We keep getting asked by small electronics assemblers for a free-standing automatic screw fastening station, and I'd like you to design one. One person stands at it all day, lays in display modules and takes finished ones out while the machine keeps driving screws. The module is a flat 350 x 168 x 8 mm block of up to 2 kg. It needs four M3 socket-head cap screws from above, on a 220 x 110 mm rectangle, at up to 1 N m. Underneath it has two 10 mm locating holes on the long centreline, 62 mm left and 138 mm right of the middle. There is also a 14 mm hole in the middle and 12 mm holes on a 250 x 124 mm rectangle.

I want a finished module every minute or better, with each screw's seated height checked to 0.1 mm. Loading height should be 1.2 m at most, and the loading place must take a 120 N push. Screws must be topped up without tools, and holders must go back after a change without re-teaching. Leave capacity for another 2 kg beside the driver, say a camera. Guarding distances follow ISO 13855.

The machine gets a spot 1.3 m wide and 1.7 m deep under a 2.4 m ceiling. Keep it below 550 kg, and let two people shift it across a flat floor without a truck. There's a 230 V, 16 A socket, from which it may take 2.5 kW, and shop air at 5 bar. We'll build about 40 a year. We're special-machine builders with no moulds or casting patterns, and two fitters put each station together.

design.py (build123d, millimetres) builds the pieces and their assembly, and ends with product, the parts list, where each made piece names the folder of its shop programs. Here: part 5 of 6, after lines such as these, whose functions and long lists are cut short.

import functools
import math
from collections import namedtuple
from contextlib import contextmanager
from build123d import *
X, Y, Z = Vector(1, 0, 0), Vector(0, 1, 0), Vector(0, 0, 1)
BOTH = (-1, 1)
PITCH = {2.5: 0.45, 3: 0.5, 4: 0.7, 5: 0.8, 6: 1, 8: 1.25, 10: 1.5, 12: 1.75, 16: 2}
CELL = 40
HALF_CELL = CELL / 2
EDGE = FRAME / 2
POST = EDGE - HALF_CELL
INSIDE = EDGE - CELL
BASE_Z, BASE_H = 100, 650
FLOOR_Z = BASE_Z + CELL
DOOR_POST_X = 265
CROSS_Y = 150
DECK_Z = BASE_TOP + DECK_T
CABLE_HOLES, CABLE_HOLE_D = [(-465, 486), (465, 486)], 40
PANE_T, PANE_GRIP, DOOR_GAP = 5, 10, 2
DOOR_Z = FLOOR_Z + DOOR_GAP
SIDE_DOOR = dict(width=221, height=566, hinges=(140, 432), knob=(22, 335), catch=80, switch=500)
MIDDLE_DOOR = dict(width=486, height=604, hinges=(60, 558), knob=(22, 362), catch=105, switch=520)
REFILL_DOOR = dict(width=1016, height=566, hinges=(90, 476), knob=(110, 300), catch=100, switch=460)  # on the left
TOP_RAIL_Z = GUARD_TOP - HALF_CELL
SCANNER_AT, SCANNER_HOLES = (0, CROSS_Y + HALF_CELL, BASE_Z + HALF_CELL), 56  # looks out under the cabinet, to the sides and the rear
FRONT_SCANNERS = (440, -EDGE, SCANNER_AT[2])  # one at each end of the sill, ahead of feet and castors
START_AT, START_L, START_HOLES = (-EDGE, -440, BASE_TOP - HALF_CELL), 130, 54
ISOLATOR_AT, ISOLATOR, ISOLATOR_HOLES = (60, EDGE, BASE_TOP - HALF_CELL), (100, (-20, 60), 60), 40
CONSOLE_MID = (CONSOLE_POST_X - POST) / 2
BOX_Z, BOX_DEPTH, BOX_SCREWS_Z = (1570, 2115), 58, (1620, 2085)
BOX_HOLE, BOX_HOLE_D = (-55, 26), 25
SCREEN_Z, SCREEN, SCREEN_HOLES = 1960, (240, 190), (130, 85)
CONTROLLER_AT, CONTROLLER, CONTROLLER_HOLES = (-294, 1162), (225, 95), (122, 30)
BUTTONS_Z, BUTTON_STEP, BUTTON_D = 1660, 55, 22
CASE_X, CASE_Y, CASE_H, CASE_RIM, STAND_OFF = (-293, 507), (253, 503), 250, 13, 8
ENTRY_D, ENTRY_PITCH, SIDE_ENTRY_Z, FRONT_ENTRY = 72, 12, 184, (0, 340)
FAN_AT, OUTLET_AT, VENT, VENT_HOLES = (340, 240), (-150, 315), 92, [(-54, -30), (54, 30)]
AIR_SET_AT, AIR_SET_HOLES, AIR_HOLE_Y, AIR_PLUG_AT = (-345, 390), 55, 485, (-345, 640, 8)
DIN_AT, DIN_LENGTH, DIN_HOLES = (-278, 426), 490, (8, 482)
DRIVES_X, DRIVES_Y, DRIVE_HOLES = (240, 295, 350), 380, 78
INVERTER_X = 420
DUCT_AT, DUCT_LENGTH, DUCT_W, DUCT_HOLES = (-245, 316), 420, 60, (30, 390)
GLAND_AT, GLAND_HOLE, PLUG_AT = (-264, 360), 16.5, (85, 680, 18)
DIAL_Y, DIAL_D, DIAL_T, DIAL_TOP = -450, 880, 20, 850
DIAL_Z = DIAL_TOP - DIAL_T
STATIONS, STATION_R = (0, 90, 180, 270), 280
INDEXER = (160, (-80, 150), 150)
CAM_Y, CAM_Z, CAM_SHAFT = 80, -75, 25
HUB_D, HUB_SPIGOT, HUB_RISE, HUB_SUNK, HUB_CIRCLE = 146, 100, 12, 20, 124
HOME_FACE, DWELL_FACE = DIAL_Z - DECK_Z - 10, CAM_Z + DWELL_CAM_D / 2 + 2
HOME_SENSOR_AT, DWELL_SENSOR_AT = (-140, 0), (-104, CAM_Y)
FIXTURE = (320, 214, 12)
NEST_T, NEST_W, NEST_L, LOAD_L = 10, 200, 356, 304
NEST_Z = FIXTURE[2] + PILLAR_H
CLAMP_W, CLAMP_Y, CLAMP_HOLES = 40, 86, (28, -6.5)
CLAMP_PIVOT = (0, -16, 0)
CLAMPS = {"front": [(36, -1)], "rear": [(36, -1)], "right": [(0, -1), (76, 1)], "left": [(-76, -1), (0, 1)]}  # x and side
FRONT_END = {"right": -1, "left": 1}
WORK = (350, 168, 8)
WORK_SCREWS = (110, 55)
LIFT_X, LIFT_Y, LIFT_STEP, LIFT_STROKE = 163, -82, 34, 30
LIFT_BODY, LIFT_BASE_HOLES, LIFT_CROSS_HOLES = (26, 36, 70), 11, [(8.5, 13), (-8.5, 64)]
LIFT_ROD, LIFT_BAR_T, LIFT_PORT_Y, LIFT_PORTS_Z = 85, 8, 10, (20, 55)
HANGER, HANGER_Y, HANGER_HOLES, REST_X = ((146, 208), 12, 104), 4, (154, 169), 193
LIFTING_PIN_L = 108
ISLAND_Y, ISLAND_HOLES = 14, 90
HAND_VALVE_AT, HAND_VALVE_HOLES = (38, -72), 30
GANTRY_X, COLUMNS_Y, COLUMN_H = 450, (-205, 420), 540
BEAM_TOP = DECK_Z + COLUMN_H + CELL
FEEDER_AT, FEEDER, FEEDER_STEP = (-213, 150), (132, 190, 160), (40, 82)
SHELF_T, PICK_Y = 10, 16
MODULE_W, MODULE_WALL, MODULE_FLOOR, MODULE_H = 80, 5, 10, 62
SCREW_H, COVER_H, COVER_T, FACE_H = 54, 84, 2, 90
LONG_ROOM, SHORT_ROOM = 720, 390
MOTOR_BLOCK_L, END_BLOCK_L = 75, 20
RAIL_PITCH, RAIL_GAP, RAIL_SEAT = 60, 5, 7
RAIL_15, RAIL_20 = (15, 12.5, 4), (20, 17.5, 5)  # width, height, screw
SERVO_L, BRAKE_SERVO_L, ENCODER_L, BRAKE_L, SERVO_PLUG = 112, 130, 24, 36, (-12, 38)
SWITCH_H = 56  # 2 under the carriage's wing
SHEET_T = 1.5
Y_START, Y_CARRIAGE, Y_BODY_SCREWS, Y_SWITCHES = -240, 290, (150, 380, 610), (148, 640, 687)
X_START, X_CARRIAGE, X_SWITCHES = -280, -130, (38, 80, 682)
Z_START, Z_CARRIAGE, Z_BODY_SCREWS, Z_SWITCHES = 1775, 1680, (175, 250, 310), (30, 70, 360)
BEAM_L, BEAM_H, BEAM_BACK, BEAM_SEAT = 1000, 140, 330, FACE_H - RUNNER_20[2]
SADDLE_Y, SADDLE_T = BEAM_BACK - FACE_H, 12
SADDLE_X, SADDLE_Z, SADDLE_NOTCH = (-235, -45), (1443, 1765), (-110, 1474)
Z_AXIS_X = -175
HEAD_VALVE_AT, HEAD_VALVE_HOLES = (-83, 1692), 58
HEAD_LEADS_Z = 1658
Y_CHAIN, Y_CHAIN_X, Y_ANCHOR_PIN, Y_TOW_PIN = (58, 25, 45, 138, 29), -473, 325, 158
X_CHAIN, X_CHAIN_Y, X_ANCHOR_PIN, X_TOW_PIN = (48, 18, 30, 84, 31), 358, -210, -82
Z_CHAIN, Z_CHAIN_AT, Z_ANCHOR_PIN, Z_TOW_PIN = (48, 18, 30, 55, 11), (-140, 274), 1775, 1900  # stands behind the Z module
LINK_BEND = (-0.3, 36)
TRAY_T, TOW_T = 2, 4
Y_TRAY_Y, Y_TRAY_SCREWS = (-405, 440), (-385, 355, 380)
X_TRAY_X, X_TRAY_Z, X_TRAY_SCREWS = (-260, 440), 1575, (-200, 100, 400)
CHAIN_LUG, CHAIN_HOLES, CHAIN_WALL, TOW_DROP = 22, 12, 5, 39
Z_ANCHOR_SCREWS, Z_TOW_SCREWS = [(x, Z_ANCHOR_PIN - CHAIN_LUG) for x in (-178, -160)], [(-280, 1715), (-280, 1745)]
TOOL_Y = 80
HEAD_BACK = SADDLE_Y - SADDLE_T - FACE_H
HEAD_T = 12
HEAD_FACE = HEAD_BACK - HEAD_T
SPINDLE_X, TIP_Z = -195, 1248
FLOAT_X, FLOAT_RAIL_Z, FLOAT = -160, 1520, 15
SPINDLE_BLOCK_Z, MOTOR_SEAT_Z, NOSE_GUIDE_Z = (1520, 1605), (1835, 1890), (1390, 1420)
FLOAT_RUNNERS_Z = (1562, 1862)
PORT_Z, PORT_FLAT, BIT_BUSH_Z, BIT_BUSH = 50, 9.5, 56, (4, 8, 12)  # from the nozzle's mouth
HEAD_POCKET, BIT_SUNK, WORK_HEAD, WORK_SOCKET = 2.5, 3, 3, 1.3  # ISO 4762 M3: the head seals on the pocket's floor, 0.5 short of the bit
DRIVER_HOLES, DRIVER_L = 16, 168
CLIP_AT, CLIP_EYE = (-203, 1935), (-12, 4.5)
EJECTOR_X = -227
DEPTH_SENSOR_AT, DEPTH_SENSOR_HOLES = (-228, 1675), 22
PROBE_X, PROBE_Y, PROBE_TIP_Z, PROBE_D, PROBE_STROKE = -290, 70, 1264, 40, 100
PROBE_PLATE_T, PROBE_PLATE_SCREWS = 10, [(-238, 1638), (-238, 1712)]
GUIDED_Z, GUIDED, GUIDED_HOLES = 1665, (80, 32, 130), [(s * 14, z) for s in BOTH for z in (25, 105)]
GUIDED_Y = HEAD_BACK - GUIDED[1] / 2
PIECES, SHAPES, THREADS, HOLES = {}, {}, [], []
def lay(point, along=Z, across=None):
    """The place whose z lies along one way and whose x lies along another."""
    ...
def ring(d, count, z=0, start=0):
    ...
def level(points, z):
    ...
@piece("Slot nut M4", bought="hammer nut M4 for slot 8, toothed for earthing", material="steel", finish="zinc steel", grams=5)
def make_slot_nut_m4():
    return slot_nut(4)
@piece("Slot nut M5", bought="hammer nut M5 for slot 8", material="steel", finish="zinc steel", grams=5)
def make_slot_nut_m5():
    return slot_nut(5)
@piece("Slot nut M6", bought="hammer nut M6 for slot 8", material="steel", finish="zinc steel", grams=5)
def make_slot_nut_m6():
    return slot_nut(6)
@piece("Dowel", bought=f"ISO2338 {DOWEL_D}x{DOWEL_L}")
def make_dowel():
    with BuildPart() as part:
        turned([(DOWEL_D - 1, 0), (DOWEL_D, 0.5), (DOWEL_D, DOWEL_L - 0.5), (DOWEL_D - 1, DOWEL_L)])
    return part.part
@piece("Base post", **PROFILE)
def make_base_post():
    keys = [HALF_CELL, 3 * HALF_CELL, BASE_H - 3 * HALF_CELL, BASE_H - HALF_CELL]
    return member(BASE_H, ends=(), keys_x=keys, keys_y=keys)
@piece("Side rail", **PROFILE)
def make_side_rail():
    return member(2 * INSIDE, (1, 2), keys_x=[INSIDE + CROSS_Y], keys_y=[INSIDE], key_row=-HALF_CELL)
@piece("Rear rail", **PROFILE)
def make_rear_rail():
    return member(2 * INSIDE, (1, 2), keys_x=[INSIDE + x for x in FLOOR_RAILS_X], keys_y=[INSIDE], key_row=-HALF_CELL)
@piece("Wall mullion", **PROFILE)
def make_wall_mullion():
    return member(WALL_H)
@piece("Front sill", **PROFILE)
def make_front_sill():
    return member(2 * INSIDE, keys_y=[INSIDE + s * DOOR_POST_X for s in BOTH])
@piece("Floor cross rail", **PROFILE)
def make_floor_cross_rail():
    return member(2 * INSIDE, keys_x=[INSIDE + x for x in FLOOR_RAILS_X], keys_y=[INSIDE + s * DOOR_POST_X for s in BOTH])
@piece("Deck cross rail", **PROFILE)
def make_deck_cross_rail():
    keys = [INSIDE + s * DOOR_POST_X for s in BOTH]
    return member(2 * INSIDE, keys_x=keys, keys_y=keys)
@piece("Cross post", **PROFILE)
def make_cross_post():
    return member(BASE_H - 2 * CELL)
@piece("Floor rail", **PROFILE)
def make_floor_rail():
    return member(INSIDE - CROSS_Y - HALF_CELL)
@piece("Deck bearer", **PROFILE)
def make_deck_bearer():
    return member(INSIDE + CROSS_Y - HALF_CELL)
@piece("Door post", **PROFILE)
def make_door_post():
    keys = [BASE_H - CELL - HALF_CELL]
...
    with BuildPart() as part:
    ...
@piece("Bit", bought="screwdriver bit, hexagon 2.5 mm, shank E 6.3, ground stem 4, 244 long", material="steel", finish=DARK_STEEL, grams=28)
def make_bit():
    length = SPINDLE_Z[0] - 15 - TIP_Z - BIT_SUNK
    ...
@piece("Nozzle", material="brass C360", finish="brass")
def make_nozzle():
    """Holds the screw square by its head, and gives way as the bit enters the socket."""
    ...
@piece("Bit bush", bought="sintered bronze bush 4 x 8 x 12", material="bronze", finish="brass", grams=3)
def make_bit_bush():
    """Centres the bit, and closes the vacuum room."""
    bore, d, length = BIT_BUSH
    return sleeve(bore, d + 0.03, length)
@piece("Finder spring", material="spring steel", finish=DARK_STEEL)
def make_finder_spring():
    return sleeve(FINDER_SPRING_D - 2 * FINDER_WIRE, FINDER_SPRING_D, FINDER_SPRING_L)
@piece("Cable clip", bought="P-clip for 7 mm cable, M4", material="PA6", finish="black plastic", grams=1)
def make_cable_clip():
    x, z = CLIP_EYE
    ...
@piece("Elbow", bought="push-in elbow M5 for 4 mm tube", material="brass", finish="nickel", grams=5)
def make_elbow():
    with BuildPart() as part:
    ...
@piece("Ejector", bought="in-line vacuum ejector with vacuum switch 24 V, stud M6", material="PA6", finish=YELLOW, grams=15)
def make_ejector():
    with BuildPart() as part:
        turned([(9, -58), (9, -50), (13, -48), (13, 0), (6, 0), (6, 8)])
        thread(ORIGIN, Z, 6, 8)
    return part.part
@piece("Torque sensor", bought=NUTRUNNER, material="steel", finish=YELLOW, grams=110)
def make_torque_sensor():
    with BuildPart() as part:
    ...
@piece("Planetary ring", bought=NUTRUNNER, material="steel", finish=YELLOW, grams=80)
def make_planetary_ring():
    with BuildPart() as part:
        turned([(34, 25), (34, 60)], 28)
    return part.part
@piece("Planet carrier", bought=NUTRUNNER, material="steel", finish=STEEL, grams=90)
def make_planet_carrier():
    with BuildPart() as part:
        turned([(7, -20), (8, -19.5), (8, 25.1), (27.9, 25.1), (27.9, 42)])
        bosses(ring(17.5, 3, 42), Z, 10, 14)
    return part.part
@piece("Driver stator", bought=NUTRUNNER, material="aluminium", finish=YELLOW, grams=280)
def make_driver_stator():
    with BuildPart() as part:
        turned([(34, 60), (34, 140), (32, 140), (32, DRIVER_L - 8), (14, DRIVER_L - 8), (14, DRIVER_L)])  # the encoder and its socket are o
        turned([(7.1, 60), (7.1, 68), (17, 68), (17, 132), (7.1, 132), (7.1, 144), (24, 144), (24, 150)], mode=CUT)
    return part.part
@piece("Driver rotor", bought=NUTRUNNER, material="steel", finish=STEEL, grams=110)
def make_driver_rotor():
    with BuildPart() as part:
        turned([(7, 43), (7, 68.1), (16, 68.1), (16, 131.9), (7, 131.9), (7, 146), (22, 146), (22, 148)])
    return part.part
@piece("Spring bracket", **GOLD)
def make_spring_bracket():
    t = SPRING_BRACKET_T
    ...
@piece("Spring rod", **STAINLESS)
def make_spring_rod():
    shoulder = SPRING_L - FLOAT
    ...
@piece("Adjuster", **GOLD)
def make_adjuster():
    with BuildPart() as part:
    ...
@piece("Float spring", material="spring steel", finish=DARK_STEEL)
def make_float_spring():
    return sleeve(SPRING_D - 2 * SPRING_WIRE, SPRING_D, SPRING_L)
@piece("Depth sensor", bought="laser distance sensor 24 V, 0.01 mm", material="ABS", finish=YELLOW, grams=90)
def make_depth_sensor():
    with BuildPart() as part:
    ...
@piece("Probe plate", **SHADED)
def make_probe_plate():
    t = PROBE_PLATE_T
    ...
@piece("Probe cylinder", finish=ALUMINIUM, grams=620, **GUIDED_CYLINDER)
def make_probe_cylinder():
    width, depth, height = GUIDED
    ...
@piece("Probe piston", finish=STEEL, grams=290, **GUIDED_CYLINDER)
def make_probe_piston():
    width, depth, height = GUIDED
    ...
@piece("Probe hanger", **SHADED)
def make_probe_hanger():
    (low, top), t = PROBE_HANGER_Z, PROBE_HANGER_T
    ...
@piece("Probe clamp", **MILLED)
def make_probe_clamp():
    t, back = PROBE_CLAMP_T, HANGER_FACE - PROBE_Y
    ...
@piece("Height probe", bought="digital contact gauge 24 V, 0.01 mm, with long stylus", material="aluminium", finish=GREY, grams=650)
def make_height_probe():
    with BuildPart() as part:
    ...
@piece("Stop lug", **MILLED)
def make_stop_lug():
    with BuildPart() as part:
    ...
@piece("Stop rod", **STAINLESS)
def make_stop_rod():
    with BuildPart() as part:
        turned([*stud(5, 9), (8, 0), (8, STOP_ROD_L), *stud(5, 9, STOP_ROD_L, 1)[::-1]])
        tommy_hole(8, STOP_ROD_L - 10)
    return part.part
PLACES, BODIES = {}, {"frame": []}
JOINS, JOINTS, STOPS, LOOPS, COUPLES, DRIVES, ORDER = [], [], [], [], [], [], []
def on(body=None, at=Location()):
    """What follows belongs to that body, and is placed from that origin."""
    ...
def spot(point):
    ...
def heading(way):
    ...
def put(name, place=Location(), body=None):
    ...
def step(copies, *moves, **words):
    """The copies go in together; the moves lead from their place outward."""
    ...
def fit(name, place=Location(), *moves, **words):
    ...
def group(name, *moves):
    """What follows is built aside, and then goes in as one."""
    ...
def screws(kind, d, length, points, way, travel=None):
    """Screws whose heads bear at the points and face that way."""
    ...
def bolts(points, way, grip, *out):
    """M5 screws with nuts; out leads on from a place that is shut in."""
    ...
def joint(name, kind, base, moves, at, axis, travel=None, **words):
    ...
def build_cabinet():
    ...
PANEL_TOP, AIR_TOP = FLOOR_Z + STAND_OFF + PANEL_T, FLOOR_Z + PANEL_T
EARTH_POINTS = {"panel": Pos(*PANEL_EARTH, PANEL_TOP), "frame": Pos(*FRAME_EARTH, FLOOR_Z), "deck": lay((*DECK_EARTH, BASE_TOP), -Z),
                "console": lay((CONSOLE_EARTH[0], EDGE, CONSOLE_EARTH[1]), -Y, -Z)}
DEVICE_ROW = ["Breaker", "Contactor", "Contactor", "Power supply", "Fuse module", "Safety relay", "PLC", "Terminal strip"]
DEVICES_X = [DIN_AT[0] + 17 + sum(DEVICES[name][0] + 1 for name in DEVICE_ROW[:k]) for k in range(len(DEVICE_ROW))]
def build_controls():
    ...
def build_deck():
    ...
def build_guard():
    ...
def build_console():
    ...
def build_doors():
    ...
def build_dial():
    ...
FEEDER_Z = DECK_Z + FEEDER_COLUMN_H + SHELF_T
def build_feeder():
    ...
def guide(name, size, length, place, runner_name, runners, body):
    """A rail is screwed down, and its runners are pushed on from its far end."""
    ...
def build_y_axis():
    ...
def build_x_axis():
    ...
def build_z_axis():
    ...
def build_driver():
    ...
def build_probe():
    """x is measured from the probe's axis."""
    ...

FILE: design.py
def build_head():
    with on("head"):
        with on(at=lay((0, HEAD_BACK, 0), -Y)):
            fit("Head plate", Location(), Z * 30)
            screws("Cap", 6, 16, level(HEAD_SCREWS, HEAD_T - 6.5), Z)
            fit("Cable clip", Pos(*CLIP_AT, HEAD_T), Z * 20)
            screws("Button", 4, 8, [(*CLIP_AT, HEAD_T + 2)], Z)
            guide("Short rail", RAIL_15, SHORT_ROOM - 2 * RAIL_GAP, lay((FLOAT_X, FLOAT_RAIL_Z, HEAD_T), Z, Y), "Runner", [z - FLOAT_RAIL_Z for z in FLOAT_RUNNERS_Z], "driver")
        with group("probe unit", -X * 40, -Y * 40), on(at=Pos(PROBE_X, 0)):
            build_probe()
        screws("Cap", 5, 16, [(x, HEAD_FACE + 5.5, z) for x, z in PROBE_PLATE_SCREWS], -Y)
        fit("Z tow bracket", lay(Z_TOW_FOOT, Y, -X), Y * 30)
        screws("Button", 5, 12, [(x, Z_TOW_FOOT[1] + TOW_T, z) for x, z in Z_TOW_SCREWS], Y)
        build_driver()
        with on(at=lay((0, HEAD_FACE, 0), -Y)):
            fit("Depth sensor", Pos(*DEPTH_SENSOR_AT), Z * 100)
            screws("Cap", 4, 40, level(DEPTH_SENSOR_SCREWS, 30), Z)


# For each axis: the chain's sizes, its anchor pin (x toward the loop, y toward the other run), its tow pin from there, and the way the axis counts
CHAINS = {
    "Y": (Y_CHAIN, lay((Y_CHAIN_X, Y_ANCHOR_PIN, Y_PIN_Z), -X, -Y), (Y_ANCHOR_PIN - Y_TOW_PIN, Y_TOW_Z - Y_PIN_Z), -1),
    "X": (X_CHAIN, lay((X_ANCHOR_PIN, X_CHAIN_Y, X_PIN_Z), -Y), (X_TOW_PIN - X_ANCHOR_PIN, X_TOW_Z - X_PIN_Z), 1),
    "Z": (Z_CHAIN, lay((*Z_CHAIN_AT, Z_ANCHOR_PIN), -Y, Z), (Z_TOW_PIN - Z_ANCHOR_PIN, Z_CHAIN_AT[0] - Z_TOW_X), 1),
}


def chain_turns(axis, travel=0):
    """The angle at each link's eye: a flat run, a loop, and a straight run that ends at the tow pin."""
    (_, _, pitch, radius, links), _, (x, y), way = CHAINS[axis]
    flat, loop = pitch * links / 3, math.pi
    for _ in range(200):
        slopes = [min(max(pitch * (k + 0.5) - flat, 0) / radius, loop) for k in range(links)]
        flat += (x + way * travel - pitch * sum(map(math.cos, slopes))) / 2
        loop -= (y - pitch * sum(map(math.sin, slopes))) / (pitch * links / 2)
    return [math.degrees(b - a) for a, b in zip([0, *slopes], slopes)]


def chain_places(axis):
    size, pin = CHAINS[axis][:2]
    for turn in chain_turns(axis):
        eye = pin * Rot(0, 0, turn)
        pin = eye * Pos(size[2], 0)
        yield eye


def build_chain(axis, fixed, moving, side):
    _, anchor, tow, _ = CHAINS[axis]
    end, links, before = anchor * Pos(*tow) * Rot(0, 0, 180), [], fixed
    across_chain = Plane(anchor).z_dir
    for k, (eye, turn) in enumerate(zip(chain_places(axis), chain_turns(axis)), 1):
        name = f"{axis} link {k}"
        links.append(put(axis + " chain link", eye, name))
        joint(name, "hinge", before, name, eye.position, across_chain, [round(limit - turn, 2) for limit in LINK_BEND], limp=True)
        before = name
    LOOPS.append({"between": [before, moving], "at": spot(end.position), "axis": heading(across_chain)})
    with group(axis + " chain", side):
        step([put(axis + " chain anchor", anchor, fixed), *links[1::2], put(axis + " chain tow end", end, moving)])
        step(links[::2], in_place="opened")


def build_chains():
    build_chain("Y", "frame", "gantry", -X * 120)
    screws("Button", 5, 12, [(-GANTRY_X - HALF_CELL, y, BEAM_TOP + TRAY_T + 2) for y in Y_TRAY_SCREWS[1:]], Z)
    build_chain("Z", "saddle", "head", Y * 70)
    for body, face, z, way in (("saddle", Z_ANCHOR_FACE, Z_ANCHOR_PIN, -X), ("head", Z_TOW_FACE, Z_TOW_PIN, X)):
        with on(body):
            bolts([Vector(face, Z_CHAIN_AT[1] + s * CHAIN_HOLES, z - CHAIN_LUG) + way * 2 for s in BOTH], way, 2 + TOW_T, Y * 150)
    build_chain("X", "gantry", "saddle", Y * 70)
    with on("gantry"):
        bolts([(Y_CHAIN_X + s * CHAIN_HOLES, TOW_Y - 3, TOW_Z) for s in BOTH], -Y, 3 + TOW_T)
        bolts(level(X_ANCHOR, X_TRAY_Z + TRAY_T + 2), Z, 2 + TRAY_T)
    with on("saddle"):
        bolts([(ARM_X, X_CHAIN_Y + s * CHAIN_HOLES, SADDLE_Z[1] - 2) for s in BOTH], -Z, 2 + TOW_T)


# ---------------------------------------------------------------- cables and hoses

CABLES = []
POWER, SIGNAL, HOSE, EARTH = "black rubber", "dark grey plastic", "#8fa3b8 plastic", "green plastic"
BREAKER, CONTACTOR_1, CONTACTOR_2, SUPPLY, FUSES, RELAY, PLC, STRIP = range(len(DEVICE_ROW))
FRONT, REAR = BOTH


def run(d, body, *path):
    """Stations along straight runs whose corners are bent round; a name among the points changes the body."""
    owners, points = [], []
    for item in path:
        if isinstance(item, str):
            body = item
        elif not points or (Vector(item) - points[-1]).length > 0.01:
            owners.append(body)
            points.append(Vector(item))
    legs = [b - a for a, b in zip(points, points[1:])]
    stations = [(owners[0], points[0], legs[0])]
    for k, (a, b) in enumerate(zip(legs, legs[1:]), 1):
        room = min(a.length * (0.95 if k == 1 else 0.48), b.length * (0.95 if k == len(legs) - 1 else 0.48))
        back = min(max(4 * d * math.tan(math.radians(a.get_angle(b)) / 2), 2 * d), room)
        stations += [(owners[k], points[k] - a.normalized() * back, a), (owners[k], points[k] + b.normalized() * back, b)]
    return stations + [(owners[-1], points[-1], legs[-1])]


def cable(d, finish, *runs):
    stations = [station for part in runs for station in part]
    CABLES.append({"d": d, "finish": finish, "through": [[body, [round(v, 2) for v in point], [round(v, 4) for v in way.normalized()]] for body, point, way in stations]})


def wire(d, finish, body, *path):
    cable(d, finish, run(d, body, *path))


def arch(a, b, z):
    """From a to a height, across, and on to b."""
    return [a, (a[0], a[1], z), (b[0], b[1], z), b]


def terminal(device, pole, side):
    width, length, height, poles = DEVICES[DEVICE_ROW[device]]
    return DEVICES_X[device] + width * (pole + 0.5) / poles, DIN_AT[1] + side * (length / 2 - 9), PANEL_TOP + height - 18


def socket(k, row):
    """On an amplifier: row -1 is for motor and limit switches, 0 for the bus and 1 for the supplies and the safe stop."""
    return (*DRIVES_X, INVERTER_X)[k], DRIVES_Y + 45 * row, PANEL_TOP + 145


def riser(side, k):
    """Where the k-th cable passes the left or right grommet."""
    u, v, _ = [*ring(24, 9), *ring(9, 4)][k]
    return CABLE_HOLES[side][0] + u, CABLE_HOLES[side][1] + v


def out_left(start, k):
    """From the panel along the wire duct, toward the k-th way of the side entry plate."""
    u, v = entry(k)
    return arch(start, (min(start[0], DUCT_AT[0] + DUCT_LENGTH - 20), DUCT_AT[1] + u, SIDE_ENTRY_Z + v), max(start[2] + 45, 300))


def up_left(start, k, top):
    """And on up the left rear corner."""
    path, (x, y) = out_left(start, k), riser(0, k)
    return [*path, (x, *path[-1][1:]), (x, y, path[-1][2]), (x, y, top)]


def out_front(start, k, z):
    """From the panel through the k-th way of the front entry plate, and up or down to z."""
    u, v = entry(k)
    x, height, y = FRONT_ENTRY[0] + u, FRONT_ENTRY[1] + v, CASE_Y[0] - 75 + 10 * (k // 4)
    return [start, *level([start, (x, CASE_Y[0] + 40), (x, y)], height), (x, y, z)]


def up_right(start, way, k, top):
    z = 530 + 3 * way
    return [*out_front(start, way, z), (*riser(1, k), z), (*riser(1, k), top)]


def lug(name):
    """The last two points of a wire to an earth point."""
    return [tuple((EARTH_POINTS[name] * Pos(x, 0, 4)).position) for x in (40, 14)]


def through_chain(axis, lane):
    middles = [Plane(eye * Pos(CHAINS[axis][0][2] / 2, 1.5, lane)) for eye in chain_places(axis)]
    return [(f"{axis} link {k}", middle.origin, middle.x_dir) for k, middle in enumerate(middles, 1)]


def wire_panel():
    inlet = (*GLAND_AT, FLOOR_Z + SHEET_T + 25)
    x, y, z = ISOLATOR_AT[0], EDGE + ISOLATOR[2] / 2, ISOLATOR_AT[2] + ISOLATOR[1][0]
    wire(9, POWER, "frame", PLUG_AT, (PLUG_AT[0], y, PLUG_AT[2]), (PLUG_AT[0], y, z))
    wire(9, POWER, "frame", *arch((2 * x - PLUG_AT[0], y, z), inlet, BASE_Z - 12))
    for pole, (finish, shift) in enumerate((("brown plastic", -2), ("blue plastic", 2))):
        wire(3, finish, "frame", *arch((inlet[0] + shift, inlet[1] + 1, inlet[2]), terminal(BREAKER, pole, FRONT), 248 - 8 * pole))
    earth = terminal(STRIP, 7, FRONT)
    for start, z in (((inlet[0], inlet[1] - 2.5, inlet[2]), 220), (earth, 275)):
        wire(3, EARTH, "frame", *arch(start, lug("panel")[0], z), lug("panel")[1])
    wire(3, EARTH, "frame", *out_front(earth, 1, FLOOR_Z + 4), *lug("frame"))
    path = out_left(terminal(STRIP, 7, REAR), 14)
    wire(3, EARTH, "frame", *path, *arch((-400, *path[-1][1:]), lug("deck")[0], 560), lug("deck")[1])
    wire(3, EARTH, "frame", *up_left(terminal(STRIP, 7, REAR), 11, DECK_Z + 55), *lug("console"))
    wire(3, EARTH, "frame", *arch(earth, terminal(SUPPLY, 2, FRONT), 308))
    for pole, finish in enumerate(("brown plastic", "blue plastic")):
        links = [((BREAKER, REAR), (CONTACTOR_1, REAR), 253), ((CONTACTOR_1, FRONT), (CONTACTOR_2, FRONT), 253), ((CONTACTOR_2, REAR), (STRIP, REAR), 298), ((CONTACTOR_1, REAR), (SUPPLY, REAR), 278)]
        for (a, a_side), (b, b_side), z in links:
            wire(3, finish, "frame", *arch(terminal(a, pole, a_side), terminal(b, pole, b_side), z + 6 * pole))
    for pole, finish in enumerate(("red plastic", "black plastic")):
        for a, first, b, z in ((SUPPLY, 0, FUSES, 274), (FUSES, 4, RELAY, 274), (FUSES, 2, PLC, 284)):
            wire(2, finish, "frame", *arch(terminal(a, first + pole, FRONT), terminal(b, pole, FRONT), z + 4 * pole))
        fan = (FAN_AT[0] - VENT / 2, CASE_Y[0] + 16 + 6 * pole, FAN_AT[1])
        wire(2, finish, "frame", *arch(terminal(FUSES, 4 + pole, REAR), (fan[0] - 90, *fan[1:]), 312), fan)
    wire(4, SIGNAL, "frame", *arch(terminal(FUSES, 5, REAR), terminal(PLC, 7, REAR), 288))
    for k, contactor in enumerate((CONTACTOR_1, CONTACTOR_2)):
        wire(3, SIGNAL, "frame", *arch(terminal(RELAY, k, REAR), terminal(contactor, 2, REAR), 313 + 6 * k))
    path = out_left(terminal(RELAY, 2, FRONT), 15)
    wire(3, SIGNAL, "frame", *path, *arch((CASE_X[0] - 22, *path[-1][1:]), (AIR_SET_AT[0], AIR_SET_AT[1] - 23, AIR_TOP + 175), 345))
    wire(3, SIGNAL, "frame", *arch(terminal(RELAY, 7, FRONT), terminal(PLC, 4, FRONT), 278))
    for k in range(4):
        wire(6, POWER, "frame", *arch(terminal(STRIP, 5 - k, REAR), socket(k, 1), 326 + 8 * k))
        wire(3, SIGNAL, "frame", *arch(terminal(RELAY, 6 + k // 3, REAR), socket(k, 0.8), 358 + 4 * k))
        wire(3, SIGNAL, "frame", *arch(terminal(FUSES, 3 - k, REAR), socket(k, 1.2), 370 + 4 * k))
        wire(4, SIGNAL, "frame", *arch(socket(k - 1, 0.2) if k else terminal(PLC, 8, FRONT), socket(k, -0.2), 318))


def wire_guards():
    for k, (x, sizes) in enumerate(((12 - INSIDE, SIDE_DOOR), (HALF_CELL + 12 - DOOR_POST_X, MIDDLE_DOOR), (INSIDE - 12, SIDE_DOOR))):
        z = DOOR_Z + sizes["switch"]
        path = out_front(terminal(RELAY, 3 + k, FRONT), 4 + k, z)
        wire(4, SIGNAL, "frame", *path, (x, *path[-1][1:]), (x, 9 - POST, z))
    y, z, top = 10 - INSIDE, DECK_Z + 3, DECK_Z + DOOR_GAP + REFILL_DOOR["switch"]
    wire(4, SIGNAL, "frame", *up_left(terminal(RELAY, 6, FRONT), 5, z + 22), (-503, 470, z + 22), (-515, 400, z), (-515, y, z), (-515, y, top - 110), (-POST, y, top - 60), (-POST, y, top - 25))
    x, y, top = INSIDE - 14, -EDGE - 6, TOP_RAIL_Z
    wire(4, SIGNAL, "frame", *up_right(terminal(RELAY, 2, REAR), 7, 8, z + 22), (x, 462, z + 22), (x, 380, z), (x, -480, z), (x, y, z + 6), (INSIDE, y, z + 6))
    in_slot = [(INSIDE, y, top), (INSIDE - 20, y, top), (INSIDE - 60, 7 - EDGE, top)]
    wire(4, SIGNAL, "frame", *in_slot, *[(-p[0], *p[1:]) for p in in_slot[::-1]])
    wire(5, SIGNAL, "frame", *out_front(terminal(RELAY, 3, REAR), 2, SCANNER_AT[2] + 18))
    x, y, low, over, high = FRONT_SCANNERS[0] - 15, 70 - EDGE, BASE_Z - 8, FLOOR_Z + 30, 410
    path = out_front(terminal(RELAY, 3, REAR), 3, over)
    wire(5, SIGNAL, "frame", *path, (x, path[-1][1], over), (x, y, over), (x, y, low), (x, -EDGE, low))
    path = out_front(terminal(RELAY, 3, REAR), 12, high)
    wire(5, SIGNAL, "frame", *path, (-x, path[-1][1], high), (-x, CROSS_Y - 40, high), (-x, CROSS_Y - 40, over), (-x, y, over), (-x, y, low), (-x, -EDGE, low))
    x, low = -EDGE - 4, BASE_Z - 10
    path = out_front(terminal(RELAY, 5, REAR), 0, 160)
    wire(5, SIGNAL, "frame", *path, (-500, *path[-1][1:]), (-500, 110, 160), (-500, 30, low), (x, 0, low), (x, 0, START_AT[2]), (x, START_AT[1] + START_L / 2, START_AT[2]))
    x, y, top = CONTROLLER_AT[0] + CONTROLLER[0] / 2, INSIDE - 6, CONTROLLER_AT[1]
    wire(4, SIGNAL, "frame", *up_right(terminal(RELAY, 6, REAR), 10, 4, z + 22), (400, y, z + 22), (340, y, z), (x + 30, y, z), (x + 30, y, top), (x, y, top))


def wire_frame():
    x, y, z = WORM_AXIS[0] + 72, DIAL_Y + CAM_Y + 188, DECK_Z + WORM_AXIS[2]
    wire(9, POWER, "frame", *out_front(socket(3, -1), 15, z), (x, 60, z), (x, y, z))
    x = HOME_SENSOR_AT[0]
    wire(4, SIGNAL, "frame", *out_front(terminal(PLC, 2, FRONT), 8, 690), (x, 60, 690), (x, DIAL_Y, 690), (x, DIAL_Y, DECK_Z + HOME_FACE - 70))
    x, y = DWELL_SENSOR_AT[0], DIAL_Y + CAM_Y
    wire(4, SIGNAL, "frame", *up_left(terminal(PLC, 0, REAR), 0, 812), (-330, riser(0, 0)[1], 812), (-330, -150, 812), (x, y, 812), (x, y, DECK_Z + DWELL_FACE + 70))
    x, y, z = FEEDER_AT[0], FEEDER_AT[1] + FEEDER[1], FEEDER_Z + 30
    wire(4, SIGNAL, "frame", *up_left(terminal(PLC, 1, REAR), 8, 790), (x, riser(0, 8)[1], 790), (x, y + 30, 790), (x, y + 30, z), (x, y, z))
    x, y, low, clear_y = CONSOLE_MID + BOX_HOLE[0], EDGE - BOX_DEPTH + BOX_HOLE[1], BOX_Z[0] - 60, INSIDE - 6
    wire(7, SIGNAL, "frame", *up_left(terminal(PLC, 2, REAR), 1, 900), (-420, clear_y, 1000), (-420, clear_y, 1300), (x + 5, y, 1360), (x + 5, y, low), (x + 5, y, SCREEN_Z - SCREEN[1] / 2))
    wire(5, SIGNAL, "frame", *up_left(terminal(RELAY, 4, REAR), 2, 900), (-430, clear_y, 1000), (-430, clear_y, 1300), (x - 3, y, 1360), (x - 3, y, BUTTONS_Z - 6), (BUTTONS_X[0] + 8, y, BUTTONS_Z - 6))
    for x in BUTTONS_X[:-1]:
        wire(4, SIGNAL, "frame", (x + 10, y + 12, BUTTONS_Z), (x + BUTTON_STEP - 10, y + 12, BUTTONS_Z))
    side = CONTROLLER_AT[0] - CONTROLLER[0] / 2
    wire(7, POWER, "frame", *up_left(terminal(STRIP, 6, REAR), 10, 1130), (side, riser(0, 10)[1], 1130))
    wire(4, SIGNAL, "frame", *up_left(terminal(PLC, 5, REAR), 4, 1160), (side, riser(0, 4)[1], 1160))
    x, y, z = GANTRY_X + SERVO_PLUG[0], Y_START - MOTOR_BLOCK_L - SERVO_L + ENCODER_L / 2, BEAM_TOP - CELL - 30
    wire(8, POWER, "frame", *up_right(socket(0, -1), 14, 0, z - 200), (498, 486, z - 100), (498, 486, z), (498, -280, z), (x, y + 70, z), (x, y, z), (x, y, BEAM_TOP + SCREW_H - SERVO_PLUG[1]))
    x, z = GANTRY_X - MODULE_W / 2 - 4, BEAM_TOP + SWITCH_H
    wire(4, SIGNAL, "frame", *up_right(socket(0, -0.8), 11, 2, 1100), (x, 496, 1300), (x, 496, z), (x, Y_START + Y_SWITCHES[-1] + 13, z))
    for a, b in zip(Y_SWITCHES, Y_SWITCHES[1:]):
        wire(4, SIGNAL, "frame", (x, Y_START + a + 13, z), (x, Y_START + b - 13, z))


AIR_OUT, AIR_IN = ((AIR_SET_AT[0], AIR_SET_AT[1] + s * 48, AIR_TOP + 115) for s in BOTH)
Z_RISE_X, Z_FALL_X = Z_CHAIN_AT[0] - 1.5, Z_TOW_X + 1.5


def to_head(d, start, y, *tail):
    """From the saddle through the Z chain, in the lane at y."""
    rise, fall = (Z_RISE_X, y, Z_ANCHOR_PIN - CHAIN_LUG), (Z_FALL_X, y, Z_TOW_PIN - CHAIN_LUG)
    return run(d, "saddle", *start, (*rise[:2], start[-1][2]), rise) + through_chain("Z", Z_CHAIN_AT[1] - y) + run(d, "head", fall, (*fall[:2], tail[0][2]), *tail)


def wire_gantry():
    y_low, y_high, x_low, x_high = Y_PIN_Z + 1.5, Y_TOW_Z - 3, X_PIN_Z + 1.5, X_TOW_Z - 1.5

    def to_gantry(d, start, lane, tail):
        """From the cabinet through the Y chain, and on from its mouth."""
        x, y = Y_CHAIN_X - lane, CABLE_HOLES[0][1]
        first = run(d, "frame", *start, (x, y, y_low - 90), (x, y, y_low), (x, Y_ANCHOR_PIN + CHAIN_LUG, y_low))
        return first + through_chain("Y", lane) + run(d, "gantry", (x, TOW_Y, y_high), *tail(x))

    def to_saddle(d, start, lane, y):
        return to_gantry(d, start, lane, lambda x: [(x, y, y_high), (-380, y, y_high), (-300, y, x_low), (-250, y, x_low)]) + through_chain("X", X_CHAIN_Y - y)

    back = SADDLE_Y - SADDLE_T
    air = [AIR_OUT, *level([(AIR_OUT[0], 300), (riser(0, 12)[0], 300), riser(0, 12)], AIR_OUT[2]), (*riser(0, 12), 1150)]
    for finish, start, lane, y, shift in ((HOSE, air, 20, X_CHAIN_Y + 13, 4), (SIGNAL, up_left(terminal(PLC, 3, REAR), 3, 1150), 13, X_CHAIN_Y + 6, -4)):
        x, z = HEAD_VALVE_AT[0] + shift, HEAD_VALVE_AT[1]
        cable(6, finish, to_saddle(6, start, lane, y), run(6, "saddle", (ARM_X, y, x_high), (-145, y, x_high), (-145, y, z), (x, y, z), (x, back, z)))
    start = [(CONTROLLER_AT[0] - CONTROLLER[0] / 2, CABLE_HOLES[0][1], 1190), (Y_CHAIN_X - 5.5, CABLE_HOLES[0][1], 1190)]
    y, z, top, clip = X_CHAIN_Y - 2, Z_TOW_PIN - 90, MOTOR_SEAT_Z[1] + DRIVER_L, (CLIP_AT[0] + CLIP_EYE[0], HEAD_FACE - CLIP_EYE[1])
    tail = [(Z_FALL_X, 165, z), *arch((*clip, z), (SPINDLE_X, TOOL_Y, top), top + 35)]
    cable(7, POWER, to_saddle(7, start, 5.5, y), to_head(7, [(ARM_X, y, x_high), (-190, y, x_high), (-190, y, 1685)], Z_CHAIN_AT[1] + 14.5, *tail))
    x, y, z = Z_AXIS_X - SERVO_PLUG[0], X_CHAIN_Y - 11, Z_START + MOTOR_BLOCK_L + BRAKE_SERVO_L - ENCODER_L / 2
    over_chain = run(8, "saddle", (ARM_X, y, x_high), *arch((x, y, x_high), (x, SADDLE_Y, z), z + 60), (x, back - SCREW_H + SERVO_PLUG[1], z))
    cable(8, POWER, to_saddle(8, up_left(socket(2, -1), 6, 1150), -3, y), over_chain)
    y, z = TOW_Y + 29, X_PLUG[1]
    cable(8, POWER, to_gantry(8, up_left(socket(1, -1), 7, 1150), -18, lambda x: [(x, y, y_high), (x, y, z), (X_PLUG[0], BEAM_BACK - SCREW_H - SERVO_PLUG[1], z)]))
    y, z = BEAM_BACK - SWITCH_H, BEAM_ROOF + 4
    cable(4, SIGNAL, to_gantry(4, up_left(socket(1, -0.8), 9, 1150), -10, lambda x: [(x, y, y_high), (-410, y, y_high), (-340, y, z), (X_START + X_SWITCHES[0] - 13, y, z)]))
    for a, b in zip(X_SWITCHES, X_SWITCHES[1:]):
        wire(4, SIGNAL, "gantry", (X_START + a + 13, y, z), (X_START + b - 13, y, z))


def wire_head():
    x, y, back = Z_AXIS_X + MODULE_W / 2 + 4, SADDLE_Y - SADDLE_T - SWITCH_H, SADDLE_Y - SADDLE_T
    wire(4, SIGNAL, "saddle", *arch((HEAD_VALVE_AT[0] + 24, back - 20, HEAD_VALVE_AT[1] + 67), (x, y, Z_START - Z_SWITCHES[0] + 13), 1795))
    for a, b in zip(Z_SWITCHES, Z_SWITCHES[1:]):
        wire(4, SIGNAL, "saddle", (x, y, Z_START - a - 13), (x, y, Z_START - b + 13))
    top, side, z = GUIDED_Z + GUIDED[2], EJECTOR_X - 24, SPINDLE_BLOCK_Z[0] - 20
    ends = [(HOSE, [(PROBE_X + s * 8, GUIDED_Y, top + 12)]) for s in BOTH]
    ends += [(SIGNAL, [(PROBE_X + 19, GUIDED_Y + 9, top)]), (SIGNAL, [(DEPTH_SENSOR_AT[0] - 4, 108, DEPTH_SENSOR_AT[1] + 44)])]
    ends += [(SIGNAL, ["probe", (PROBE_X, PROBE_Y, PROBE_TIP_Z + 440)])]
    ends += [(finish, ["driver", (side - 5 * k, TOOL_Y, z - 14 * k), (EJECTOR_X - 6.5, TOOL_Y, z - 14 * k)]) for k, finish in enumerate((HOSE, SIGNAL))]
    for k, (finish, tail) in enumerate(ends):
        target = next(p for p in tail if not isinstance(p, str))
        d, x, y, z = 4 if finish == HOSE else 3, HEAD_VALVE_AT[0] + 4 * (k - 3), Z_CHAIN_AT[1] + 4 * (k - 4), Z_TOW_PIN - 58 - 4 * k
        cable(d, finish, to_head(d, level([(x, back), (x, y)], HEAD_LEADS_Z), y, (Z_FALL_X, 175, z), (*target[:2], z), *tail))
    x = SPINDLE_X - PORT_FLAT - 9
    wire(4, HOSE, "driver", (EJECTOR_X, TOOL_Y, SPINDLE_BLOCK_Z[0] - 58), (EJECTOR_X, TOOL_Y, 1440), (EJECTOR_X - 22, TOOL_Y, 1385), "finder", (x, TOOL_Y, 1335), (x, TOOL_Y, TIP_Z + PORT_Z + 16))

def wire_dial():
    wire(10, HOSE, "frame", AIR_PLUG_AT, (AIR_IN[0], AIR_HOLE_Y, AIR_PLUG_AT[2]), (AIR_IN[0], AIR_HOLE_Y, AIR_IN[2]), AIR_IN)
    z, y = DECK_Z - INDEXER[2] - 12, DIAL_Y + 28
    wire(6, HOSE, "frame", AIR_OUT, (AIR_OUT[0], 285, AIR_OUT[2]), (AIR_OUT[0], 285, z), (-200, 285, z), (0, 60, z), (0, y, z))
    wire(5, SIGNAL, "frame", *out_front(terminal(PLC, 3, FRONT), 9, z - 10), (0, 100, z - 10), (0, y, z - 10))
    for d, finish, x in ((6, HOSE, -4), (5, SIGNAL, 4)):
        wire(d, finish, "dial", (x, DIAL_Y, DECK_Z - INDEXER[2] + 12), (x, DIAL_Y, DIAL_Z + HUB_RISE))


def on_fixture(turn, *path):
    return [tuple((Pos(0, DIAL_Y, DIAL_TOP) * station(turn) * Pos(p)).position) for p in path]


def clamp_leads(x, side):
    """A clamp's two air ports and its switch."""
    y = side * (CLAMP_Y - CLAMP_PIVOT[1])
    return [(HOSE, (x + s * 10, y, NEST_Z - 80)) for s in BOTH] + [(SIGNAL, (x, y + side * 11, NEST_Z - 66))]


def wire_fixtures():
    """Each cylinder has a tube to either port. On each side fixture the clamps share a valve, the pins another, and the rests a third.

    The tubes lie on the base plate where they pass the light curtain."""
    low, back, front = 20, ISLAND_Y + 19, ISLAND_Y - 19
    for x, d, finish in ((-3, 6, HOSE), (3, 4, SIGNAL)):
        wire(d, finish, "dial", *on_fixture(0, (x, STATION_R - 40, low), (x, back, low)))
    x, y = HAND_VALVE_AT
    wire(4, HOSE, "dial", *on_fixture(0, (x, front, 24), (x, y + 9, 24)))
    wire(3, SIGNAL, "dial", *on_fixture(0, (x + 46, front, 25), (x + 46, y + 4, 25)))
    *ports, (_, switch) = clamp_leads(*CLAMPS["front"][0])
    for turn in (0, 180):
        for s, (_, port) in zip(BOTH, ports):
            wire(4, HOSE, "dial", *on_fixture(turn, (x + s * 16, y, 50), (x + s * 16, y, 64), (*port[:2], port[2] - 14), port))
    wire(3, SIGNAL, "dial", *on_fixture(0, *arch((switch[0], ISLAND_Y, FIXTURE[2] + 44), switch, 80)))
    # The rear fixture has its air from the manifold, and its two leads pass the manifold on either side
    wire(6, HOSE, "dial", *on_fixture(180, (0, STATION_R - 40, low), (0, 0, low), (x, 0, low), (x, y + 9, 24)))
    for s, tail in ((1, [(x + 46, y + 4, 25), (x + 46, 100, low)]), (-1, [switch, (*switch[:2], 80), (switch[0], 0, 80), (-40, 100, low)])):
        wire(3, SIGNAL, "dial", *on_fixture(180, *tail), *on_fixture(0, (-s * 75, 340, low), (-s * 75, 220, low), (-s * 9, 160, low), (-s * 9, back, low)))
    for turn, title in ((90, "right"), (270, "left")):
        end = FRONT_END[title]
        tails = [(finish, arch((port[0], 20, low), port, low + 40)) for clamp in CLAMPS[title] for finish, port in clamp_leads(*clamp)]
        face, y, lane = LIFT_X + LIFT_BODY[0] / 2, LIFT_Y + LIFT_PORT_Y, -24
        for s in (-end, end):
            rest_y = HANGER_Y + (HANGER[1] + LIFT_BODY[1]) / 2 + s * LIFT_PORT_Y
            rises = [level([(s * 136, lane), (s * (face + 16), lane), (s * (face + 16), y), (s * face, y)], NEST_Z - z) for z in LIFT_PORTS_Z]
            rises += [level([(s * 146, rest_y), (s * (REST_X - LIFT_BODY[0] / 2), rest_y)], NEST_Z - HANGER[2] + z) for z in LIFT_PORTS_Z]
            tails += [(HOSE, [*level([(s * 90, 18 + 5 * k), (rise[0][0], 18 + 5 * k)], low - 2), *rise]) for k, rise in enumerate(rises)]
        for k, (finish, tail) in enumerate(tails):
            x = 14 + 6 * k
            wire(4 if finish == HOSE else 3, finish, "dial", *on_fixture(0, (-end * x, back, low), (-end * x, 140, low)), *on_fixture(turn, (end * x, 140, low), (end * x, 75, low), *tail))

def copies(name):
    shape = SHAPES[name]()
    return [place * shape for place in PLACES[name]]


def traverse(start, end, seconds):
    axes = [axis for axis in CHAINS if axis in end]
    count = 2 + round(max(abs(end[axis] - start[axis]) for axis in axes) / 30)
    stretches = []
    for n in range(1, count + 1):
        share = (1 - math.cos(math.pi * n / count)) / 2
        move = {name: start[name] + share * (end[name] - start[name]) for name in end}
        for axis in axes:
            turns = list(zip(chain_turns(axis), chain_turns(axis, move[axis])))
            move |= {f"{axis} link {k}": now - drawn for k, (drawn, now) in enumerate(turns, 1) if k not in (len(turns) // 3, len(turns))}
        stretches.append({"move": {name: round(value, 3) for name, value in move.items()}, "seconds": round(seconds / count, 3), "steady": True})
    return stretches


def work_cycle():
    """The dial brings one part to the rear and one to the front, where it is freed and lifted; a screw is picked and driven, and the probe checks its height."""
    pick = {"X": FEEDER_AT[0] - SPINDLE_X, "Y": FEEDER_AT[1] + PICK_Y - TOOL_Y}
    x, y, z = WORK_SCREWS[0], DIAL_Y + STATION_R - WORK_SCREWS[1], DIAL_TOP + NEST_Z + NEST_T + WORK[2]
    held, engaged, touch = WORK_HEAD - HEAD_POCKET - TIP_Z, BIT_SUNK - HEAD_POCKET + WORK_SOCKET, z + WORK_HEAD + PROBE_STROKE - PROBE_TIP_Z
    lifts, idle = [f"left {end} {kind}" for end in ("front", "rear") for kind in ("pin", "rest")], NEST_T + LIFT_ROD + LIFT_STROKE - LIFTING_PIN_L
    moves = [
        ({"dial": 90, **pick}, 1.6),
        ({"Z": FEEDER_Z + FEEDER_STEP[1] + held, "left outer clamp": 90, "left inner clamp": 90}, 0.6),
        ({"Z": 0, **dict.fromkeys(lifts, idle)}, 0.6),
        ({"X": x - SPINDLE_X, "Y": y - TOOL_Y, "left part": LIFT_STROKE - idle, **dict.fromkeys(lifts, LIFT_STROKE)}, 1.2),
        ({"Z": z + held + 6}, 0.8),
        ({"Z": z + held - engaged, "finder": engaged, "spindle": 360 * 6 / PITCH[3]}, 0.9),
        ({"Z": touch + 70, "finder": 0}, 0.7),
        ({"X": x - PROBE_X, "Y": y - PROBE_Y}, 0.4),
        ({"Z": touch, "probe": -PROBE_STROKE}, 0.6),
        ({"Z": 0, "probe": 0}, 0.6),
    ]
    pose, show = {}, []
    for end, seconds in moves:
        show += traverse({name: pose.get(name, 0) for name in end}, end, seconds)
        pose |= end
    return show


if __name__ == "__main__":
    for stage in (build_cabinet, build_controls, build_deck, build_dial, build_feeder, build_y_axis, build_x_axis, build_z_axis, build_head, build_chains,
                  build_guard, build_console, build_doors, wire_panel, wire_guards, wire_frame, wire_gantry, wire_head, wire_dial, wire_fixtures):
        stage()
    assembly = Compound(children=[
        *copies("Floor cross rail"),  # Floor cross rail
        *copies("Floor rail"),  # Floor rail
        *copies("Cross post"),  # Cross post
        *copies("Deck cross rail"),  # Deck cross rail
        *copies("Deck bearer"),  # Deck bearer
        *copies("Rear rail"),  # Rear rail
        *copies("Wall mullion"),  # Wall mullion
        *copies("Side rail"),  # Side rail
        *copies("Wall pane"),  # Wall pane
        *copies("Wall gasket"),  # Wall gasket
        *copies("Front sill"),  # Front sill
        *copies("Door post"),  # Door post
        *copies("Door head"),  # Door head
        *copies("Base post"),  # Base post
        *copies("Foot plate"),  # Foot plate
        *copies("Castor fork"),  # Castor fork
        *copies("Castor wheel"),  # Castor wheel
        *copies("Foot"),  # Foot
        *copies("Earth lock washer"),  # Earth lock washer
        *copies("Earth lug"),  # Earth lug
        *copies("Floor scanner"),  # Floor scanner
        *copies("Air plate"),  # Air plate
        *copies("Gland"),  # Gland
        *copies("Gland nut"),  # Gland nut
        *copies("Air set"),  # Air set
        *copies("Enclosure"),  # Enclosure
        *copies("Entry plate"),  # Entry plate
        *copies("Electrical panel"),  # Electrical panel
        *copies("Mounting rail"),  # Mounting rail
        *copies("Breaker"),  # Breaker
        *copies("Contactor"),  # Contactor
        *copies("Power supply"),  # Power supply
        *copies("Fuse module"),  # Fuse module
        *copies("Safety relay"),  # Safety relay
        *copies("PLC"),  # PLC
        *copies("Terminal strip"),  # Terminal strip
        *copies("Wire duct"),  # Wire duct
        *copies("Servo drive"),  # Servo drive
        *copies("Inverter"),  # Inverter
        *copies("Filter fan"),  # Filter fan
        *copies("Outlet filter"),  # Outlet filter
        *copies("Enclosure lid"),  # Enclosure lid
        *copies("Mains plug"),  # Mains plug
        *copies("Air plug"),  # Air plug
        *copies("Deck"),  # Deck
        *copies("Grommet"),  # Grommet
        *copies("Gantry column"),  # Gantry column
        *copies("Feeder column"),  # Feeder column
        *copies("Gusset"),  # Gusset
        *copies("Front post"),  # Front post
        *copies("Rear post"),  # Rear post
        *copies("Short sill"),  # Short sill
        *copies("Long sill"),  # Long sill
        *copies("Dowel"),  # Dowel
        *copies("Indexer plate"),  # Indexer plate
        *copies("Turret"),  # Turret
        *copies("Globoidal cam"),  # Globoidal cam
        *copies("Indexer housing"),  # Indexer housing
        *copies("Turret seal"),  # Turret seal
        *copies("Turret bearing"),  # Turret bearing
        *copies("Cam bearing"),  # Cam bearing
        *copies("Cam seal"),  # Cam seal
        *copies("Worm wheel"),  # Worm wheel
        *copies("Dial rotor"),  # Dial rotor
        *copies("Dial stator"),  # Dial stator
        *copies("Gear case"),  # Gear case
        *copies("Dial brake"),  # Dial brake
        *copies("Gearbox adapter"),  # Gearbox adapter
        *copies("End washer"),  # End washer
        *copies("Dwell cam"),  # Dwell cam
        *copies("Union stator"),  # Union stator
        *copies("Union rotor"),  # Union rotor
        *copies("Proximity switch"),  # Proximity switch
        *copies("Backup shim"),  # Backup shim
        *copies("Backup block"),  # Backup block
        *copies("Hub"),  # Hub
        *copies("Hub dowel"),  # Hub dowel
        *copies("Dial"),  # Dial
        *copies("Round pin"),  # Round pin
        *copies("Diamond pin"),  # Diamond pin
        *copies("Washer"),  # Washer
        *copies("Antistatic mat"),  # Antistatic mat
        *copies("Air manifold"),  # Air manifold
        *copies("Fixture base"),  # Fixture base
        *copies("Locating bush"),  # Locating bush
        *copies("Small locating bush"),  # Small locating bush
        *copies("Pillar"),  # Pillar
        *copies("Valve island"),  # Valve island
        *copies("Hand valve"),  # Hand valve
        *copies("Load plate"),  # Load plate
        *copies("Round work pin"),  # Round work pin
        *copies("Diamond work pin"),  # Diamond work pin
        *copies("Orange pin"),  # Orange pin
        *copies("Blue pin"),  # Blue pin
        *copies("Corner stop"),  # Corner stop
        *copies("Edge strip"),  # Edge strip
        *copies("Rear stop"),  # Rear stop
        *copies("Thumb screw"),  # Thumb screw
        *copies("Clamp body"),  # Clamp body
        *copies("Clamp arm"),  # Clamp arm
        *copies("Right nest plate"),  # Right nest plate
        *copies("Guide pin"),  # Guide pin
        *copies("Centre rod"),  # Centre rod
        *copies("Lift cylinder"),  # Lift cylinder
        *copies("Lift piston"),  # Lift piston
        *copies("Lift bar"),  # Lift bar
        *copies("Lifting pin"),  # Lifting pin
        *copies("Rest pad"),  # Rest pad
        *copies("Lift hanger"),  # Lift hanger
        *copies("Workpiece"),  # Workpiece
        *copies("Left nest plate"),  # Left nest plate
        *copies("Feeder shelf"),  # Feeder shelf
        *copies("Screw presenter"),  # Screw presenter
        *copies("Side beam"),  # Side beam
        *copies("Y channel"),  # Y channel
        *copies("Long rail"),  # Long rail
        *copies("Runner"),  # Runner
        *copies("Carriage"),  # Carriage
        *copies("Long ball screw"),  # Long ball screw
        *copies("Long ball nut"),  # Long ball nut
        *copies("Bearing cap"),  # Bearing cap
        *copies("Fixed inner ring"),  # Fixed inner ring
        *copies("Fixed outer ring"),  # Fixed outer ring
        *copies("Lock nut"),  # Lock nut
        *copies("Motor block"),  # Motor block
        *copies("Buffer spacer"),  # Buffer spacer
        *copies("Buffer"),  # Buffer
        *copies("Floating inner ring"),  # Floating inner ring
        *copies("Floating outer ring"),  # Floating outer ring
        *copies("Shaft clip"),  # Shaft clip
        *copies("End block"),  # End block
        *copies("Servo coupling"),  # Servo coupling
        *copies("Servo stator"),  # Servo stator
        *copies("Servo rotor"),  # Servo rotor
        *copies("Servo encoder"),  # Servo encoder
        *copies("Limit switch"),  # Limit switch
        *copies("Motor hood"),  # Motor hood
        *copies("Vent plug"),  # Vent plug
        *copies("Long cover"),  # Long cover
        *copies("Rail riser"),  # Rail riser
        *copies("Support rail"),  # Support rail
        *copies("Support runner"),  # Support runner
        *copies("Y tray"),  # Y tray
        *copies("X beam"),  # X beam
        *copies("Coupling lid"),  # Coupling lid
        *copies("Drive seat"),  # Drive seat
        *copies("Idle seat"),  # Idle seat
        *copies("End cover"),  # End cover
        *copies("X tray"),  # X tray
        *copies("Tow bracket"),  # Tow bracket
        *copies("Saddle"),  # Saddle
        *copies("Head valve"),  # Head valve
        *copies("Z anchor bracket"),  # Z anchor bracket
        *copies("Tow arm"),  # Tow arm
        *copies("Z channel"),  # Z channel
        *copies("Short rail"),  # Short rail
        *copies("Short ball screw"),  # Short ball screw
        *copies("Short ball nut"),  # Short ball nut
        *copies("Z stator"),  # Z stator
        *copies("Z rotor"),  # Z rotor
        *copies("Z encoder"),  # Z encoder
        *copies("Z brake"),  # Z brake
        *copies("Short cover"),  # Short cover
        *copies("Head plate"),  # Head plate
        *copies("Cable clip"),  # Cable clip
        *copies("Probe plate"),  # Probe plate
        *copies("Stop lug"),  # Stop lug
        *copies("Probe cylinder"),  # Probe cylinder
        *copies("Probe piston"),  # Probe piston
        *copies("Probe hanger"),  # Probe hanger
        *copies("Probe clamp"),  # Probe clamp
        *copies("Height probe"),  # Height probe
        *copies("Stop rod"),  # Stop rod
        *copies("Knob"),  # Knob
        *copies("Z tow bracket"),  # Z tow bracket
        *copies("Nose guide"),  # Nose guide
        *copies("Nose bush"),  # Nose bush
        *copies("Spindle block"),  # Spindle block
        *copies("Spindle"),  # Spindle
        *copies("Bearing spacer"),  # Bearing spacer
        *copies("Spindle inner ring"),  # Spindle inner ring
        *copies("Spindle outer ring"),  # Spindle outer ring
        *copies("Nose tube"),  # Nose tube
        *copies("Bit chuck"),  # Bit chuck
        *copies("Bit"),  # Bit
        *copies("Rigid coupling"),  # Rigid coupling
        *copies("Drive shaft"),  # Drive shaft
        *copies("Drive tube"),  # Drive tube
        *copies("Shaft inner ring"),  # Shaft inner ring
        *copies("Shaft outer ring"),  # Shaft outer ring
        *copies("Cross coupling"),  # Cross coupling
        *copies("Motor seat"),  # Motor seat
        *copies("Planet carrier"),  # Planet carrier
        *copies("Driver rotor"),  # Driver rotor
        *copies("Driver stator"),  # Driver stator
        *copies("Torque sensor"),  # Torque sensor
        *copies("Planetary ring"),  # Planetary ring
        *copies("Spring rod"),  # Spring rod
        *copies("Ejector"),  # Ejector
        *copies("Finder spring"),  # Finder spring
        *copies("Nozzle"),  # Nozzle
        *copies("Bit bush"),  # Bit bush
        *copies("Elbow"),  # Elbow
        *copies("Float spring"),  # Float spring
        *copies("Spring bracket"),  # Spring bracket
        *copies("Adjuster"),  # Adjuster
        *copies("Depth sensor"),  # Depth sensor
        *copies("Y chain link"),  # Y chain link
        *copies("Y chain anchor"),  # Y chain anchor
        *copies("Y chain tow end"),  # Y chain tow end
        *copies("Z chain link"),  # Z chain link
        *copies("Z chain anchor"),  # Z chain anchor
        *copies("Z chain tow end"),  # Z chain tow end
        *copies("X chain link"),  # X chain link
        *copies("X chain anchor"),  # X chain anchor
        *copies("X chain tow end"),  # X chain tow end
        *copies("Lower rear pane"),  # Lower rear pane
        *copies("Lower rear gasket"),  # Lower rear gasket
        *copies("Console rail"),  # Console rail
        *copies("Lower console post"),  # Lower console post
        *copies("Upper rear pane"),  # Upper rear pane
        *copies("Upper rear gasket"),  # Upper rear gasket
        *copies("Upper console post"),  # Upper console post
        *copies("Lower side pane"),  # Lower side pane
        *copies("Lower side gasket"),  # Lower side gasket
        *copies("Guard rail"),  # Guard rail
        *copies("Upper side pane"),  # Upper side pane
        *copies("Upper side gasket"),  # Upper side gasket
        *copies("Light curtain"),  # Light curtain
        *copies("Roof rail"),  # Roof rail
        *copies("Roof"),  # Roof
        *copies("Lamp foot"),  # Lamp foot
        *copies("Console box"),  # Console box
        *copies("Console grommet"),  # Console grommet
        *copies("Console wall"),  # Console wall
        *copies("Touch screen"),  # Touch screen
        *copies("Driver controller"),  # Driver controller
        *copies("Stop button"),  # Stop button
        *copies("Push button"),  # Push button
        *copies("Alarm lamp"),  # Alarm lamp
        *copies("Button nut"),  # Button nut
        *copies("Door catch"),  # Door catch
        *copies("Door switch"),  # Door switch
        *copies("Side door"),  # Side door
        *copies("Frame leaf"),  # Frame leaf
        *copies("Door leaf"),  # Door leaf
        *copies("Strike"),  # Strike
        *copies("Switch actuator"),  # Switch actuator
        *copies("Middle door"),  # Middle door
        *copies("Refill door"),  # Refill door
        *copies("Door rail"),  # Door rail
        *copies("Door stile"),  # Door stile
        *copies("Service cover"),  # Service cover
        *copies("Start station"),  # Start station
        *copies("Main isolator"),  # Main isolator
        *copies("Button screw M4x6"),  # Button screw M4x6
        *copies("Button screw M4x8"),  # Button screw M4x8
        *copies("Button screw M4x16"),  # Button screw M4x16
        *copies("Button screw M5x8"),  # Button screw M5x8
        *copies("Button screw M5x10"),  # Button screw M5x10
        *copies("Button screw M5x12"),  # Button screw M5x12
        *copies("Button screw M5x14"),  # Button screw M5x14
        *copies("Button screw M5x16"),  # Button screw M5x16
        *copies("Button screw M5x25"),  # Button screw M5x25
        *copies("Button screw M6x12"),  # Button screw M6x12
        *copies("Button screw M6x20"),  # Button screw M6x20
        *copies("Button screw M8x20"),  # Button screw M8x20
        *copies("Cap screw M3x5"),  # Cap screw M3x5
        *copies("Cap screw M3x10"),  # Cap screw M3x10
        *copies("Cap screw M4x16"),  # Cap screw M4x16
        *copies("Cap screw M4x20"),  # Cap screw M4x20
        *copies("Cap screw M4x25"),  # Cap screw M4x25
        *copies("Cap screw M4x30"),  # Cap screw M4x30
        *copies("Cap screw M4x40"),  # Cap screw M4x40
        *copies("Cap screw M4x45"),  # Cap screw M4x45
        *copies("Cap screw M5x12"),  # Cap screw M5x12
        *copies("Cap screw M5x16"),  # Cap screw M5x16
        *copies("Cap screw M5x18"),  # Cap screw M5x18
        *copies("Cap screw M5x20"),  # Cap screw M5x20
        *copies("Cap screw M5x25"),  # Cap screw M5x25
        *copies("Cap screw M5x30"),  # Cap screw M5x30
        *copies("Cap screw M5x35"),  # Cap screw M5x35
        *copies("Cap screw M6x16"),  # Cap screw M6x16
        *copies("Cap screw M6x20"),  # Cap screw M6x20
        *copies("Cap screw M6x40"),  # Cap screw M6x40
        *copies("Cap screw M8x16"),  # Cap screw M8x16
